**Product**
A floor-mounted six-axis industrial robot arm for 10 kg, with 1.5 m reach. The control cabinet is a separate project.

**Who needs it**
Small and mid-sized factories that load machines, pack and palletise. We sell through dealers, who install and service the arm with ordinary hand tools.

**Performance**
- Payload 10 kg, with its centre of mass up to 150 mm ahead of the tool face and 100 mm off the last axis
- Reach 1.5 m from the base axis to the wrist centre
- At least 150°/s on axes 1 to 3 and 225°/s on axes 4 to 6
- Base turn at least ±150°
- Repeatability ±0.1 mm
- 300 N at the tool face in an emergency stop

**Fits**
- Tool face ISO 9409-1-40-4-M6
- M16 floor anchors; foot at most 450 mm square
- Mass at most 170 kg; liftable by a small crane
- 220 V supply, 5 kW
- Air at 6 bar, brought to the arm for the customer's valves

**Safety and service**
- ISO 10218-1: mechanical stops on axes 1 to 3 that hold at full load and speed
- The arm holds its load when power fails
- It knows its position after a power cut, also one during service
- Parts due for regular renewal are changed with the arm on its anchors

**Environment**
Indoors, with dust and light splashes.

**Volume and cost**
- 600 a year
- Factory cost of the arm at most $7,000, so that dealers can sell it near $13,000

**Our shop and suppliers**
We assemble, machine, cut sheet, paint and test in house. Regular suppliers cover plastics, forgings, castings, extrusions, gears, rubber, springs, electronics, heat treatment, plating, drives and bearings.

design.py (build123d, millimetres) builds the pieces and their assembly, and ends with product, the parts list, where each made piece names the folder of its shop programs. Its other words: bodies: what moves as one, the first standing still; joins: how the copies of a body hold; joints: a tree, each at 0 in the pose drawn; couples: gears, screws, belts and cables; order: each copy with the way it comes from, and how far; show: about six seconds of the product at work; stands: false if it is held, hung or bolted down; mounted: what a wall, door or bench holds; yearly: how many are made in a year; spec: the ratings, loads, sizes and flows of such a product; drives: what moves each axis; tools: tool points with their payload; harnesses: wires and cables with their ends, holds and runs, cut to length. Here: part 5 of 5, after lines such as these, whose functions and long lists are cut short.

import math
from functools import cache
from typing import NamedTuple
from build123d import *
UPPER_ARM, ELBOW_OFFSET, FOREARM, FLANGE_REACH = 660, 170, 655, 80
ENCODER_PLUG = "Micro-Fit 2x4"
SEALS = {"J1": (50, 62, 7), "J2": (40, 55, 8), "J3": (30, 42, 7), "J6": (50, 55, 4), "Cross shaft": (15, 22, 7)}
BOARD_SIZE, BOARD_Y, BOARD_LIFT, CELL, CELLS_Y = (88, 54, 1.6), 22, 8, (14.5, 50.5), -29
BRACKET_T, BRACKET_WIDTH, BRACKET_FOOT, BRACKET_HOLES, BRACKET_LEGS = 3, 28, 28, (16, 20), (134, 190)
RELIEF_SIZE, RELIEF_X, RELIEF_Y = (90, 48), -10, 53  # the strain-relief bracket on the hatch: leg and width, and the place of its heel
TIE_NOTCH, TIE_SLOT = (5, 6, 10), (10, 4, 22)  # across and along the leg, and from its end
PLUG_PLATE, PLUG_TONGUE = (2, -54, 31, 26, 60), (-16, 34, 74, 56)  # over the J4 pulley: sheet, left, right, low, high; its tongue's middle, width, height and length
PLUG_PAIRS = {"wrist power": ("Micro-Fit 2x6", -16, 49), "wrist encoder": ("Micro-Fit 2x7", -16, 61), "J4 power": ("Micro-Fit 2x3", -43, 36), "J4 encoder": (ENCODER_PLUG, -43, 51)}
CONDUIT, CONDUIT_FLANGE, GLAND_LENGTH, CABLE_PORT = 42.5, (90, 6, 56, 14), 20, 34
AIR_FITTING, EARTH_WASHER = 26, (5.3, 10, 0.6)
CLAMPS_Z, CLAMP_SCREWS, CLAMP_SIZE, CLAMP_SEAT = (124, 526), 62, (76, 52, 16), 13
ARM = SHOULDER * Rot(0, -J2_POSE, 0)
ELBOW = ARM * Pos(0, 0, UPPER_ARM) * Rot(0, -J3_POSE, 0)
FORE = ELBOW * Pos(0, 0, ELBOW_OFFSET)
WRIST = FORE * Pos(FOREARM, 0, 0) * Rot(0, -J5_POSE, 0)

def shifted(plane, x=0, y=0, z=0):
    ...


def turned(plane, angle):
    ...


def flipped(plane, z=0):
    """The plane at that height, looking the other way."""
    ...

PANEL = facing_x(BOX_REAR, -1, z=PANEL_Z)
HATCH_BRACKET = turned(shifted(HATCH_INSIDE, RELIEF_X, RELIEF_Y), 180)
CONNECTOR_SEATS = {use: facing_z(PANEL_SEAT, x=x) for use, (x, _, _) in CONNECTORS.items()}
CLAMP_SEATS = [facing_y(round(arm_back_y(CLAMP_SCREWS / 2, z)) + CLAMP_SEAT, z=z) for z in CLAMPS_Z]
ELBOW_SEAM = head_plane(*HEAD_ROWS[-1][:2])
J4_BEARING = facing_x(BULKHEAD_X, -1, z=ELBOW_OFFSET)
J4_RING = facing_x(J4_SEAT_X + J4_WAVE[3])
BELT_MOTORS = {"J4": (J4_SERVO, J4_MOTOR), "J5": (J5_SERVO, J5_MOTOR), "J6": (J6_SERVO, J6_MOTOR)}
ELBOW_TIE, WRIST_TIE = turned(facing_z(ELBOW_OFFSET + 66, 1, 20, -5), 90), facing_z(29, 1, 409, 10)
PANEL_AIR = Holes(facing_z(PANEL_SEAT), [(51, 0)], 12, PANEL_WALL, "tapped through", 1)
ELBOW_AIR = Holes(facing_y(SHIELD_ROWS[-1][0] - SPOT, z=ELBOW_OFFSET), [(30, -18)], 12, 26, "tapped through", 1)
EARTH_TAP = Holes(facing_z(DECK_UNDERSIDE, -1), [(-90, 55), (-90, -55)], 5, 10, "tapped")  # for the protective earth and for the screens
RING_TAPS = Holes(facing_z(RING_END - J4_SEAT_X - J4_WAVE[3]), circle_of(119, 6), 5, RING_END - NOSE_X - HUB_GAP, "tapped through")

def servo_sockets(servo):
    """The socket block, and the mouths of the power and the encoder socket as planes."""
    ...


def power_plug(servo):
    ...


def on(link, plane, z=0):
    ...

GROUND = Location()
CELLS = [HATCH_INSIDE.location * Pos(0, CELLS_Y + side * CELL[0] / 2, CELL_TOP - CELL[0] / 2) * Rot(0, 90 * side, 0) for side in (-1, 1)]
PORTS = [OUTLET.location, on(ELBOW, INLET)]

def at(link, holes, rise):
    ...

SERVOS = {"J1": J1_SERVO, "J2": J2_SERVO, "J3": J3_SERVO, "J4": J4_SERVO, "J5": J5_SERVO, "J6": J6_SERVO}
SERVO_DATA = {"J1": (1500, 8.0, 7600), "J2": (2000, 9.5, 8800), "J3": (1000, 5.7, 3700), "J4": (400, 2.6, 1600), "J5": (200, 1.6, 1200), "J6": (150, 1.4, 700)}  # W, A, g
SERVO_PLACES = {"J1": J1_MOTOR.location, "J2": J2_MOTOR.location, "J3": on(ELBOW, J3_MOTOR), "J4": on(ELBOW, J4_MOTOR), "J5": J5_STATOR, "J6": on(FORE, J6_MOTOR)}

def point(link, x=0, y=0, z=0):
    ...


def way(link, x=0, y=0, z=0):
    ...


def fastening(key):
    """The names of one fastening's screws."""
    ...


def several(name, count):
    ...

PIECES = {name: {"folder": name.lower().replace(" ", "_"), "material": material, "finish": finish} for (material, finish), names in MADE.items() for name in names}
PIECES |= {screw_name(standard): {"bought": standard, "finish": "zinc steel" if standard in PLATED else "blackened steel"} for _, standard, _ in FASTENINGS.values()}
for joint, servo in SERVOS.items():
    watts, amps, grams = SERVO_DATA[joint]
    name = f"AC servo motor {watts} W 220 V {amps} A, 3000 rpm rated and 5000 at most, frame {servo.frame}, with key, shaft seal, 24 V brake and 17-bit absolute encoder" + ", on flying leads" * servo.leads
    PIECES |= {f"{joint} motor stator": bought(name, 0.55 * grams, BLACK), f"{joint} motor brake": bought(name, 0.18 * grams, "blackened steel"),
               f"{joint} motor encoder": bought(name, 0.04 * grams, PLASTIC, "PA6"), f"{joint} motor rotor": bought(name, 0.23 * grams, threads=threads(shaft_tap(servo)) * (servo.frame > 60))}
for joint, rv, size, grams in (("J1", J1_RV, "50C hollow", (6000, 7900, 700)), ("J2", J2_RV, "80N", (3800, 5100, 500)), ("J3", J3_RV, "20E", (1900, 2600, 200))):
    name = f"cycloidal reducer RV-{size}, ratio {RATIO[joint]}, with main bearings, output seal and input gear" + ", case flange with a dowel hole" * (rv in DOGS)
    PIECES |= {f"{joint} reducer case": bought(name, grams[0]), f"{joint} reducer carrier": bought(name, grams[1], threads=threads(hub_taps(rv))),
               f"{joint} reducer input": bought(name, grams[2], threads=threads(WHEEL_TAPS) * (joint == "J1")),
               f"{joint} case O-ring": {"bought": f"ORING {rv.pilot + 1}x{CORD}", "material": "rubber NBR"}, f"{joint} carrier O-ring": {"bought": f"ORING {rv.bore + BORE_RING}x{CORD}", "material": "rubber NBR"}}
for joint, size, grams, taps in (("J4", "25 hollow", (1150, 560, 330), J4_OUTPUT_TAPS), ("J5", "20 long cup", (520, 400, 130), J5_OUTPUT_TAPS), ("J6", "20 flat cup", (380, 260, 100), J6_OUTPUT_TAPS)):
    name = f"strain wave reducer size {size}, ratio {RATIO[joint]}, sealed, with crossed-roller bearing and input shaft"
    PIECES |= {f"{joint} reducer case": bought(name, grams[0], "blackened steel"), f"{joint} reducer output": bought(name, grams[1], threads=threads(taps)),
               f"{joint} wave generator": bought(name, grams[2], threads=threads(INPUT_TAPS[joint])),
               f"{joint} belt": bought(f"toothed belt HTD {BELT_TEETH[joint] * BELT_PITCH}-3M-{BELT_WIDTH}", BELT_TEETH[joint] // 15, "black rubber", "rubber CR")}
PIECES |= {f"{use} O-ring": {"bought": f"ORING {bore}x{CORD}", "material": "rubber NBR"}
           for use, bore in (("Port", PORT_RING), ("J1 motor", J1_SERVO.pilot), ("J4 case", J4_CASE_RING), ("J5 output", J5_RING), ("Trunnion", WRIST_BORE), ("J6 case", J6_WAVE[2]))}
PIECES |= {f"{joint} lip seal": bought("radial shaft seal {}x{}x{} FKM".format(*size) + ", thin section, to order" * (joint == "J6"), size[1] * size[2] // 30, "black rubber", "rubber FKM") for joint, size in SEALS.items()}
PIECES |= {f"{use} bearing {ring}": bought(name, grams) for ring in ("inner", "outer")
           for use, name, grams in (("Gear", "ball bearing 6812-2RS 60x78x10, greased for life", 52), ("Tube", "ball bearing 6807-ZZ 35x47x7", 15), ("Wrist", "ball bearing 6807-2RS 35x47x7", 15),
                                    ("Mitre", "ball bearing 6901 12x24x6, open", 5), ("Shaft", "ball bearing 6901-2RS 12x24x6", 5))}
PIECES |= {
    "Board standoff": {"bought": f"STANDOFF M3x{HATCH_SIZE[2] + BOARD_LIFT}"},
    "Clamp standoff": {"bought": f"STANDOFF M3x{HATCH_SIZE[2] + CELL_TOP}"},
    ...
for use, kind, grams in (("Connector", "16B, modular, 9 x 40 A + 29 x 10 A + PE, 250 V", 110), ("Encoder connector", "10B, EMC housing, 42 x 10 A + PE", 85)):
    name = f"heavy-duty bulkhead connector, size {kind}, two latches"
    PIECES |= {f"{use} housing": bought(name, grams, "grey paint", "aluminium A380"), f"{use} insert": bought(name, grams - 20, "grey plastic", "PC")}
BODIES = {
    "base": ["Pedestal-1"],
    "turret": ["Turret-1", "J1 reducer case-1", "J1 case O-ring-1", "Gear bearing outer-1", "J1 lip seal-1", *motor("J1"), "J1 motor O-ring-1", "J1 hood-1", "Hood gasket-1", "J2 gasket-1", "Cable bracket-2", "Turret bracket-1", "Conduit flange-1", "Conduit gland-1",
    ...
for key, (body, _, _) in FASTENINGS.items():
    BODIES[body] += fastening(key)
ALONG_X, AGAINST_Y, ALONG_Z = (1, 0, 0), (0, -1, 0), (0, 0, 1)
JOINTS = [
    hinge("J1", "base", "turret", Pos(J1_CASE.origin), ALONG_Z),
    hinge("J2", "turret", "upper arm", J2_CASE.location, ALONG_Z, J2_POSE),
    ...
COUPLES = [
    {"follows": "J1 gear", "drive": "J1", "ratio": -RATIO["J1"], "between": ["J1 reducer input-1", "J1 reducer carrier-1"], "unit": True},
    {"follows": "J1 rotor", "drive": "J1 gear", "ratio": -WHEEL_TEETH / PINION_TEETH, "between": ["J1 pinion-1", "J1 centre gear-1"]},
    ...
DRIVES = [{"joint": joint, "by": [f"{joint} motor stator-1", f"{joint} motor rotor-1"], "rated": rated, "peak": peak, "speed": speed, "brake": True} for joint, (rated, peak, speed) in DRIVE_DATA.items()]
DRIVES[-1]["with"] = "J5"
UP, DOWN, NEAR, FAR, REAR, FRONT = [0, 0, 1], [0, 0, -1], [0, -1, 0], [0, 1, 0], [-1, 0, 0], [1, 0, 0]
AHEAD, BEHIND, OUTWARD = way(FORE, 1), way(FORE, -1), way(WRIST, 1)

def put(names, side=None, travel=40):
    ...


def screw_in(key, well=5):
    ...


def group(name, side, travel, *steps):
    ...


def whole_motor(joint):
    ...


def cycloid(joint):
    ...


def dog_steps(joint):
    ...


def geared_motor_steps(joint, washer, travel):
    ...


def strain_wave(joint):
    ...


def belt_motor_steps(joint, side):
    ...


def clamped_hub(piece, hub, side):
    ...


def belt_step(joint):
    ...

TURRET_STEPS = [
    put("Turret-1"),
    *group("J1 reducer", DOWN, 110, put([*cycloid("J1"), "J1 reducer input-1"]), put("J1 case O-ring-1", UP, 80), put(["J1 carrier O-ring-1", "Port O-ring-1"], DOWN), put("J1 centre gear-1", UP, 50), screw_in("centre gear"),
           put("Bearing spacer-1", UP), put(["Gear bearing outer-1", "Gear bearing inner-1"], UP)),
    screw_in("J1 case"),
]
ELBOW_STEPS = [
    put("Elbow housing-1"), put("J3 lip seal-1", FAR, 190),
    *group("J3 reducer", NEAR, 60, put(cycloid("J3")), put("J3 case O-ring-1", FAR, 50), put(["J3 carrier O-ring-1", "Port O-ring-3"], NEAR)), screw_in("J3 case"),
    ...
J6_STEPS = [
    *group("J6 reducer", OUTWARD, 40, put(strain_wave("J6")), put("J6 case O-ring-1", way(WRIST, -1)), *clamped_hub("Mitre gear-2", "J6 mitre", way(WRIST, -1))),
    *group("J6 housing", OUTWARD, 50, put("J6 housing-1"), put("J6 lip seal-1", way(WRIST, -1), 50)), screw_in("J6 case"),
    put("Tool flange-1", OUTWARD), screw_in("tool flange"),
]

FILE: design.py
FOREARM_STEPS = [
    put("Forearm-1"), *group("wrist", AHEAD, 110, put("Wrist body-1"), put("Grease plug-6", way(WRIST, -1), 15)),
    *group("J5 reducer", FAR, 60, put(strain_wave("J5")), put("J5 output O-ring-1", NEAR), *clamped_hub("J5 driven pulley-1", "J5 driven pulley", FAR)), screw_in("J5 case"), screw_in("J5 output"), *J6_STEPS,
    *group("trunnion", NEAR, 80, put("Trunnion-1"), put(["Wrist bearing outer-1", "Wrist bearing inner-1"], NEAR), put("Trunnion O-ring-1", FAR), put("Cross shaft lip seal-1", FAR),
           *group("cross shaft", NEAR, 70, put("Cross shaft-1"), put(["Shaft bearing outer-1", "Shaft bearing inner-1"], NEAR)),  # a fitting sleeve leads the lip onto the collar
           put("Mesh shim-1", FAR), put(["Mitre bearing outer-1", "Mitre bearing inner-1"], FAR), put(["Key-2", "Key-3"], OUTWARD, 10),
           *clamped_hub("Mitre gear-1", "cross mitre", FAR), *clamped_hub("J6 driven pulley-1", "J6 driven pulley", NEAR)), screw_in("trunnion"),
    put("Bearing cap-1", NEAR, 50), screw_in("bearing cap"),
]
ORDER = [
    put("Pedestal-1"), put("J1 guard tube-1", UP, 60), put("Cable bracket-1", DOWN, 60), screw_in("base bracket"), put(several("Earth washer", 2), DOWN), screw_in("earth"),
    *group("stop", UP, 70, put("Stop block-1"), put("J1 buffer-1", NEAR), screw_in("near buffer"), put("J1 buffer-2", FAR), screw_in("far buffer")), screw_in("stop"), put("Grease nipple-1", NEAR),
    *group("turret", UP, 150, *TURRET_STEPS), screw_in("J1 carrier"), put("J1 lip seal-1", UP, 170), put("J1 grommet-1", DOWN), put("J1 grommet-2", UP, 170),
    put(["Turret bracket-1", "Cable bracket-2"], UP, 170), screw_in("turret brackets"),
    *group("J1 motor unit", UP, 220, put(whole_motor("J1")), put("J1 motor O-ring-1", DOWN, 70), put("J1 pinion-1", DOWN, 70), put("Shaft end washer-1", DOWN), screw_in("J1 shaft")), screw_in("J1 motor"),
    put("J2 lip seal-1", FAR, 190),
    *group("J2 reducer", NEAR, 80, put(cycloid("J2")), put("J2 case O-ring-1", FAR, 70), put(["J2 carrier O-ring-1", "Port O-ring-2"], NEAR)), screw_in("J2 case"),
    *dog_steps("J2"),
    *geared_motor_steps("J2", "Seal washer-1", 250),
    put("Conduit flange-1", NEAR), screw_in("outlet"), put("Conduit gland-1", NEAR), put(["Grease plug-1", "Grease plug-2"], FRONT, 25), put("Grease plug-7", FAR, 15), put("Zero block-1", FRONT), screw_in("turret zero"),
    *group("upper arm", NEAR, 80, put("Upper arm-1"), put(several("J2 buffer", 2) + several("J3 buffer", 2), FAR, 60),
           *({"put": [f"Conduit holder-{k}"], "path": [[0, 20, 0], way(ARM, z=shift), [0, -130, 0]]} for k, shift in ((1, -80), (2, 90))), screw_in("holders"),
           put(["Zero block-2", "Zero block-3"], way(ARM, 1)), screw_in("arm zero"), put(["Grease plug-3", "Grease plug-4"], NEAR, 90)),
    put(several("J2 kidney plate", 2), NEAR, 100), put(several("Washer M14", 6), NEAR, 100), screw_in("J2 hub"),
    *group("elbow", FAR, 80, *ELBOW_STEPS), put(several("J3 kidney plate", 2), NEAR, 100), put(several("Washer M10", 6), NEAR, 100), screw_in("J3 hub"),
    *group("forearm", AHEAD, 40, *FOREARM_STEPS),
    *({"put": [screw], "path": [way(FORE, 35), way(on(FORE, J4_RING), *spot)]} for screw, spot in zip(fastening("forearm"), RING_TAPS.spots)),
    put("Air fitting-2", FAR),  # the hose is drawn out through its hole, and pushed in first
    # The harnesses are laid now. Their service loops hang out of the box, and the panel is wired in the open before it goes on
    *group("panel", REAR, 40, put("Connector panel-1"), put("Panel gasket-1", FRONT), put("Air fitting-1", REAR), put(["Connector housing-1", "Connector insert-1"], REAR), screw_in("power connector"),
           put(["Encoder connector housing-1", "Encoder connector insert-1"], REAR), screw_in("encoder connector")), screw_in("panel"),
    *belt_motor_steps("J5", FAR), belt_step("J5"), *belt_motor_steps("J6", NEAR), belt_step("J6"),
    put("Hatch gasket-1", FAR),
    *group("hatch", FAR, 100, put("Battery hatch-1"), put(several("Board standoff", 4) + several("Clamp standoff", 2), FAR), put("Hatch bracket-1", NEAR), screw_in("hatch bracket"),
           put("Encoder board-1", NEAR, 100), screw_in("board"), put("Cell pad-1", NEAR), put("Backup cell-1", NEAR), put("Backup cell-2", NEAR), put("Battery clamp-1", NEAR), screw_in("cells")), screw_in("hatch"),
    put("Floor plate-1", DOWN), screw_in("floor plate"),
    put("Hood gasket-1", UP, 180), put("J1 hood-1", UP, 180), screw_in("hood", 220), put("J2 gasket-1", FAR, 70), put("J2 cap-1", FAR, 70), screw_in("J2 cap"),
    put("J3 gasket-1", FAR), put("J3 cap-1", FAR), screw_in("J3 cap"), put("Elbow gasket-1", way(on(ELBOW, ELBOW_SEAM), z=1), 80),
    put("Elbow cover-1", way(on(ELBOW, ELBOW_SEAM), z=1), 80), screw_in("elbow cover"),
    put("Oval gasket-1", NEAR), put("Oval cover-1", NEAR), screw_in("near cover"), put("Oval gasket-2", FAR), put("Oval cover-2", FAR), screw_in("far cover"),
]
JOINS = [
    ["J1 guard tube-1", "Pedestal-1", "press"],
    ["J4 guard tube-1", "J4 ring-1", "glue"],  # retaining compound; a mandrel centres the tube while it cures
    *([buffer, "Upper arm-1", "glue"] for buffer in several("J2 buffer", 2) + several("J3 buffer", 2)),
    *([f"{joint} dowel-1", f"{joint} stop dog-1", "press"] for joint in ("J2", "J3")),
    ["J1 grommet-1", "Pedestal-1", "press"], ["J1 grommet-2", "J1 guard tube-1", "press"], *([grommet, "J4 guard tube-1", "press"] for grommet in several("J4 grommet", 2)),
    ["Cell pad-1", "Battery hatch-1", "glue"], ["Panel gasket-1", "Connector panel-1", "glue"],  # self-adhesive
    *([post, "Battery hatch-1", "press"] for post in several("Board standoff", 4) + several("Clamp standoff", 2)),  # self-clinching: the sheet flows into an undercut
    *([f"{joint} lip seal-1", host, "press"] for joint, host in zip(SEALS, ("Turret-1", "Turret-1", "Elbow housing-1", "J6 housing-1", "Trunnion-1"))),
    ["Gear bearing inner-1", "J1 reducer input-1", "press"], ["Tube bearing inner-1", "J4 drive tube-1", "press"], ["Wrist bearing inner-1", "Trunnion-1", "press"],  # their outer rings slide
    *([f"{use} bearing inner-1", "Cross shaft-1", "press"] for use in ("Mitre", "Shaft")),
]


# ================= Wiring =================
# The cabinet (left out) holds the six servo drivers, the brake relays and the stop circuit, whose contactor cuts the drivers. The rails enter at two connectors:
#   motor phases, 220 V, one driver a joint, three times the rated current for seconds: J1 8 A, J2 9.5 A and J3 5.7 A on AWG16 and 40 A contacts; J4 2.6 A, J5 1.6 A and J6 1.4 A on AWG22 and 10 A contacts
#   brakes, 24 V, 0.3 to 0.9 A, one relay a joint
#   encoders, on a connector of their own: 5 V 0.15 A and a data pair from each joint's driver, screened all the way; the board joins the screens, and earths them at a stud of their own
#   encoder backup, 3.6 V 0.4 mA, from the two cells through the board's diodes
#   protective earth to the pedestal and to each motor, whose bare seat earths its link; the upper arm carries only the plastic conduit
#   air, 6 bar, from the panel to the elbow
ENCODER_LINES, BACKUP_LINES = ("5V", "0V", "SDP", "SDN", "SCREEN"), ("VBAT", "GND")
ENCODER_COLOURS = ("red", "black", "blue", "violet", "green", "brown", "white")  # the screen's drain wire is sleeved green
ENCODER_CABLE, LINK_CABLE = {"kind": "7x0.14 screened twisted-pair robot cable", "d": 4.5}, {"kind": "5x0.14 screened twisted-pair cable", "d": 4}  # the drain wire counts as a core
MOTOR_WIRE = {joint: "AWG16 PTFE flex" if servo.frame > 60 else "AWG22 PTFE flex" for joint, servo in SERVOS.items()}
BRAKE_AMPS = {"J1": 0.9, "J2": 0.9, "J3": 0.5, "J4": 0.3, "J5": 0.3, "J6": 0.3}
WRIST_JOINTS, LINK_EARTHS = ("J5", "J6"), (31, 32)


def link_pin(joint, line):
    """The board's link socket has J1 to J3 on its odd pins, J4 to J6 on its even ones."""
    row, column = divmod(list(SERVOS).index(joint), 3)
    return 2 * (len(ENCODER_LINES) * column + line) + row + 1


def encoder_nets(joint):
    return [line if line == "SCREEN" else f"{joint}_{line}" for line in ENCODER_LINES]


def motor_wires(joint, starts, ends):
    phase, brake = SERVO_DATA[joint][1], BRAKE_AMPS[joint]
    lines = [(f"{joint}_U", "red", phase), (f"{joint}_V", "white", phase), (f"{joint}_W", "black", phase), ("PE", "green-yellow", 0), (f"{joint}_BRAKE", "orange", brake), (f"{joint}_BRAKE_RETURN", "grey", brake)]
    return [[net, start, end, f"{MOTOR_WIRE[joint]} {colour}", amps] for (net, colour, amps), start, end in zip(lines, starts, ends)]


def encoder_cable(joint, start, end, start_after=0, end_after=0):
    cores = enumerate(zip([*encoder_nets(joint), *BACKUP_LINES], ENCODER_COLOURS), 1)
    return ENCODER_CABLE | {"from": start, "to": end, "cores": [[net, str(start_after + pin), str(end_after + pin), colour, 0.15] for pin, (net, colour) in cores]}


def pins(end, count=6, after=0):
    return [f"{end}.{after + k + 1}" for k in range(count)]


def end_at(copy, by, place, **more):
    return {"on": copy, "by": by, "at": point(place), "out": way(place, z=1), "row": way(place, 1), **more}


def insert_end(name, use, poles, y, amps):
    """A field of crimp contacts, which are pushed into the back of the insert while the panel is off."""
    return end_at(f"{name} housing-1", f"heavy-duty {poles}", on(PANEL.location, turned(flipped(shifted(CONNECTOR_SEATS[use], 0, y)), 90)), drawn=f"{name} insert-1", amps=amps, fitted_in_place=True)


def earth_end(stud):
    return {"on": fastening("earth")[stud], "by": "ring M5", "at": point(EARTH_TAP.places(EARTH_WASHER[2])[stud]), "out": REAR, "row": DOWN}


def plate_end(name, rear):
    """A plug pair in the elbow's bracket: the robot harness latches into it from the front."""
    plug, x, y = PLUG_PAIRS[name]
    mouth = shifted(J4_BEARING, x, y, PLUG_PLATE[0] / 2)
    return end_at("Elbow bracket-1", plug, on(ELBOW, mouth), mates=f"Robot harness.{name}") if rear else end_at("Elbow bracket-1", plug, on(ELBOW, flipped(mouth)))


def motor_ends(joint, **more):
    servo = SERVOS[joint]
    plugs = ("lead", "lead") if servo.leads else (power_plug(servo), ENCODER_PLUG)
    return {f"{joint} {use}": end_at(f"{joint} motor stator-1", plug, SERVO_PLACES[joint] * mouth.location, **more) for use, plug, mouth in zip(("power", "encoder"), plugs, servo_sockets(servo)[1])}


def hold(link, place, along, **how):
    return {**how, "at": point(link, *place), "along": way(link, *along)}


def hatch_tie(side):
    leg, width = RELIEF_SIZE
    return hold(HATCH_BRACKET.location, (side * width / 4, BRACKET_T + 7.5, leg - TIE_NOTCH[2]), ALONG_Z, tie="Hatch bracket-1")


def lead(link, *places):
    return [point(link, *place) for place in places]


MARKED = "marker sleeve and length of lead"
ENDS = {
    "main": insert_end("Connector", "power", 9, 20, 40),
    "auxiliary": insert_end("Connector", "power", 30, -20, 10),
    "earth": earth_end(0),
    "air in": end_at("Air fitting-1", "fitting", at(PANEL.location, PANEL_AIR, -AIR_FITTING)[0] * Rot(180, 0, 0)),
    "air out": end_at("Air fitting-2", "fitting", at(ELBOW, ELBOW_AIR, -AIR_FITTING)[0] * Rot(180, 0, 0)),
    **{name: plate_end(name, False) for name in PLUG_PAIRS},
    **{f"{joint} board": {"board": "Encoder board-1", "ref": joint, "keyed": MARKED} for joint in SERVOS},
}
WIRES = [["PE", "auxiliary.30", "earth.1", "AWG16 flex green-yellow"]]
CABLES = [{"kind": "PU hose 6x4", "d": 6, "from": "air in", "to": "air out"}]
LINK_ENDS = {"connector": insert_end("Encoder connector", "encoder", 42, 0, 10), "link": {"board": "Encoder board-1", "ref": "J7"}, "earth": earth_end(1)}
LINK_WIRES = [["SCREEN", f"link.{LINK_EARTHS[0]}", "connector.42", "AWG22 flex green"], ["SCREEN>PE", f"link.{LINK_EARTHS[1]}", "earth.1", "AWG22 flex green"]]
# The wrist's leads pass inside the J4 belt: they part at the elbow's bracket, so that the belt or the whole forearm comes off
WRIST_ENDS, WRIST_WIRES, WRIST_CABLES, LINK_CABLES = {name: plate_end(name, True) for name in ("wrist power", "wrist encoder")}, [], [], []

for index, joint in enumerate(SERVOS):
    target, place = ("wrist", WRIST_JOINTS.index(joint)) if joint in WRIST_JOINTS else (joint, 0)
    if joint in BELT_MOTORS:
        contacts = pins("auxiliary", 6, 6 * index - 9)
    else:
        contacts = pins("main", 3, 3 * index) + pins("auxiliary", 3, 3 * index)
        ENDS |= motor_ends(joint, keyed=MARKED)
    WIRES += motor_wires(joint, contacts, pins(f"{target} power", 6, 6 * place))
    CABLES.append(encoder_cable(joint, f"{joint} board", f"{target} encoder", 0, 7 * place))
    cores = [[net, str(6 * index + k + 1), str(link_pin(joint, k)), ENCODER_COLOURS[k], 0.15] for k, net in enumerate(encoder_nets(joint))]
    LINK_CABLES.append(LINK_CABLE | {"from": "connector", "to": "link", "cores": cores})
    if joint in WRIST_JOINTS:
        WRIST_ENDS |= motor_ends(joint, keyed=MARKED, after=f"{joint} motor stator-1")  # drawn out through the motor's window, and plugged before the motor goes in
        WRIST_WIRES += motor_wires(joint, pins("wrist power", 6, 6 * place), pins(f"{joint} power"))
        WRIST_CABLES.append(encoder_cable(joint, "wrist encoder", f"{joint} encoder", 7 * place))

IN_GLAND = (0, 0, CONDUIT_FLANGE[3] + GLAND_LENGTH / 2)
HOLDS = {
    "panel fork": hold(GROUND, (-223, -52, 88), (1, -0.2, -0.3)),
    "hatch tie": hatch_tie(-1),
    "base fork": hold(GROUND, (-135, 2, 48), (1, 0, -0.35)),
    "base tie": hold(GROUND, (-100, -1, 38), ALONG_X, tie="Cable bracket-1"),
    "turret tie": hold(GROUND, (2, 15, 492), ALONG_Z, tie="Turret bracket-1"),
    "return tie": hold(GROUND, (-14, -43, 436), DOWN, tie="Cable bracket-2"),
    "lower gland": hold(PORTS[0], IN_GLAND, ALONG_Z, by="Conduit gland-1"),
    **{f"{level} holder": hold(on(ARM, seat), (0, 0, CLAMP_SIZE[1] / 2), AGAINST_Y, by=f"Conduit holder-{k}") for k, (level, seat) in enumerate(zip(("lower", "upper"), CLAMP_SEATS), 1)},
    "upper gland": hold(PORTS[1], IN_GLAND, (0, 0, -1), by="Conduit gland-2"),
    "roof tie": hold(on(ELBOW, ELBOW_TIE), (0, 0, -9), ALONG_X, tie="Elbow housing-1"),
}
WRIST_HOLDS = {
    "elbow tie": hold(ELBOW, (-84, 16, 236), (-1, 0, 0), tie="Elbow bracket-1"),
    "wrist tie": hold(on(FORE, WRIST_TIE), (0, 0, -7), ALONG_X, tie="Forearm-1"),
}
RUNS = [
    ["main", 115, "panel fork"],
    ["auxiliary", 98, "panel fork"],
    ["air in", 72, "panel fork"],
    ["panel fork", 360, [-170, -66, 100], [-100, -88, 125], [-70, -70, 118], [-110, -45, 112], [-165, -50, 135], [-140, -55, 152], "earth"],
    {"via": ["panel fork", 335, [-170, -58, 90], [-110, -70, 100], [-85, -75, 70], [-125, -62, 48], [-172, -45, 46], [-178, -12, 50], "base fork"], "cover": "ties"},  # the panel comes off on this loop
    *([f"{joint} board", length, "hatch tie"] for joint, length in zip(SERVOS, (70, 65, 70, 80, 73, 80))),
    {"via": ["hatch tie", 320, [-213, -32, 135], [-197, -25, 95], [-185, 20, 95], [-180, 55, 78], [-190, 42, 48], [-170, 8, 52], "base fork"], "cover": "ties"},  # the hatch comes out on this loop
    # Loose wires in a braid, which guards them at the ties, take J1's turn as twist over 420 of the axis
    {"via": ["base fork", 37, "base tie", 550, [-45, 0, 38], [0, 0, 80], [0, 0, 180], [0, 0, 310], "turret tie"], "cover": "braid"},
    ["turret tie", 85, [-14, 14, 518], "J1 power"],
    ["turret tie", 150, [5, 18, 515], [-16, 2, 541], [-40, -18, 520], [-36, -15, 492], "J1 encoder"],
    {"via": ["turret tie", 170, [2, -16, 528], [-8, -47, 492], "return tie"], "cover": "braid"},
    {"via": ["return tie", 255, [-6, -42, 400], [35, -24, 386], [70, 2, 392], [105, 25, 400], "J2 power"], "cover": "sleeve"},
    ["return tie", 255, [-4, -42, 404], [36, -22, 396], [68, 12, 404], [100, 36, 410], "J2 encoder"],
    {"via": ["return tie", 188, [-8, -45, 380], [0, -76, 337], "lower gland"], "cover": "ties"},
    {"via": ["lower gland", 430, [-10, -195, 335], [-10, -240, 350], [30, -270, 386], [88, -275, 441], [131, -262, 498], [146, -245, 547], "lower holder",
             406, *lead(ARM, (0, -232, 230), (0, -234, 330), (0, -226, 430)), "upper holder",
             410, *lead(ARM, (-18, -232, 613), (-9, -245, 679), (1, -240, 747), (15, -215, 805), (27, -165, 827)), "upper gland"], "cover": "conduit 32"},
    ["upper gland", 145, *lead(ELBOW, (0, -76, ELBOW_OFFSET), (10, -46, 198)), "roof tie"],
    ["roof tie", 116, *lead(ELBOW, (34, 26, 230), (50, 30, 206)), "air out"],
    {"via": ["roof tie", 320, *lead(ELBOW, (34, 46, 200), (46, 48, 150), (46, 42, 85), (46, 60, 46), (34, 98, 46)), "J3 power"], "cover": "sleeve"},
    ["roof tie", 335, *lead(ELBOW, (24, 44, 200), (36, 50, 150), (36, 44, 85), (36, 66, 54), (14, 106, 58)), "J3 encoder"],
    *(["roof tie", length, name] for name, length in zip(PLUG_PAIRS, (65, 70, 85, 85))),
]
LINK_RUNS = [
    {"via": ["connector", 320, [-268, 43, 116], [-250, 50, 80], [-240, 28, 48], [-232, -12, 62], [-236, -32, 108], [-242, -30, 140], "link tie"], "cover": "ties"},  # either panel or hatch comes off on this loop
    ["link tie", 75, "link"],
    ["link tie", 400, [-232, -38, 148], [-205, -42, 118], [-140, 10, 115], [-85, 60, 110], [-110, 75, 120], [-160, 55, 138], "earth"],
]
WRIST_RUNS = [
    ["wrist power", 45, "elbow tie"],
    ["wrist encoder", 38, "elbow tie"],
    ["elbow tie", 630, *lead(ELBOW, (-110, 13, 226), (-122, 8, 202), (-106, 2, 176), (-60, 0, 170), (150, 0, 170)), "wrist tie"],
    *(["wrist tie", length, end] for end, length in (("J5 power", 105), ("J5 encoder", 110))),
    # The J6 leads lie in one turn round the tube's mouth, and so reach well out of their motor's window
    ["wrist tie", 150, *lead(FORE, (424, -4, 16), (428, -17, 0), (428, -4, -17), (428, 12, -8), (432, 8, 14)), "J6 power"],
    ["wrist tie", 200, *lead(FORE, (429, -2, 20), (436, -24, 2), (428, -20, -26), (414, 6, -26), (414, 22, 0), (428, 20, 20)), "J6 encoder"],
]
J4_ENDS = motor_ends("J4") | {"power plug": plate_end("J4 power", True), "encoder plug": plate_end("J4 encoder", True)}
J4_RUNS = {"power": ["J4 power", 185, *lead(ELBOW, (12, 44, 150), (-20, 48, 172), (-55, 48, 176), (-68, 45, 194)), "power plug"],
           "encoder": ["J4 encoder", 220, *lead(ELBOW, (20, 54, 152), (-20, 58, 172), (-55, 58, 176), (-76, 50, 200)), "encoder plug"]}
J4_LINES = {"power": {"wires": motor_wires("J4", pins("J4 power"), pins("power plug"))}, "encoder": {"cables": [encoder_cable("J4", "J4 encoder", "encoder plug")]}}
LAID = {"after": fastening("forearm")[-1]}
HARNESSES = [{"name": "Robot harness", **LAID, "ends": ENDS, "holds": HOLDS, "runs": RUNS, "wires": WIRES, "cables": CABLES},
             {"name": "Encoder link", **LAID, "ends": LINK_ENDS, "holds": {"link tie": hatch_tie(1)}, "runs": LINK_RUNS, "wires": LINK_WIRES, "cables": LINK_CABLES},
             {"name": "Wrist harness", **LAID, "ends": WRIST_ENDS, "holds": WRIST_HOLDS, "runs": WRIST_RUNS, "wires": WRIST_WIRES, "cables": WRIST_CABLES},
             *({"name": f"J4 {use} lead", **LAID, "ends": {end: J4_ENDS[end] for end in (run[0], run[-1])}, "runs": [run], **J4_LINES[use]} for use, run in J4_RUNS.items())]
for k, (cell, length) in enumerate(zip(CELLS, (60, 50)), 1):
    HARNESSES.append({"name": f"Cell {k} leads", "after": fastening("cells")[-1], "runs": [["cell", length, "board"]],
                      "ends": {"cell": end_at(f"Backup cell-{k}", "lead", cell * Pos(0, 0, CELL[1] / 2)), "board": {"board": "Encoder board-1", "ref": f"J{7 + k}", "keyed": "either socket serves"}},
                      "wires": [[f"CELL{k}", "cell.1", "board.1", "AWG26 red", 0.001], ["GND", "cell.2", "board.2", "AWG26 black", 0.001]]})

product = {
    "name": "Six-axis industrial robot arm, 10 kg, 1.5 m",
    "yearly": 600,
    "pieces": PIECES,
    "bodies": BODIES,
    "joins": JOINS,
    "joints": JOINTS,
    "couples": COUPLES,
    "drives": DRIVES,
    "tools": [{"on": "Tool flange-1", "at": point(WRIST, FLANGE_REACH), "payload_kg": 10}],
    "harnesses": HARNESSES,
    "order": ORDER,
    "show": [
        {"move": {"J1": -50, "J2": -55, "J3": -5, "J5": -85}, "seconds": 1.4},
        {"move": {"J1": -20, "J2": 5, "J3": 25, "J4": 0, "J5": -60, "J6": 180}, "seconds": 1.2},
        {"move": {"J1": 70, "J2": -45, "J3": 20, "J4": 90, "J5": 30, "J6": -180}, "seconds": 1.8},
        {"move": {"J1": 0, "J2": 0, "J3": 0, "J4": 0, "J5": 0, "J6": 0}, "seconds": 1.6},
    ],
    "stands": False,
    "mounted": ["Pedestal-1"],
    "spec": {"grams": 152000, "volts": 220, "watts": 5000, "mates": [["Tool flange-1", "PCD 40"]],
             "loads": [{"on": "Tool flange-1", "newtons": 300, "way": DOWN}]},  # the payload in an emergency stop, three times its weight
}
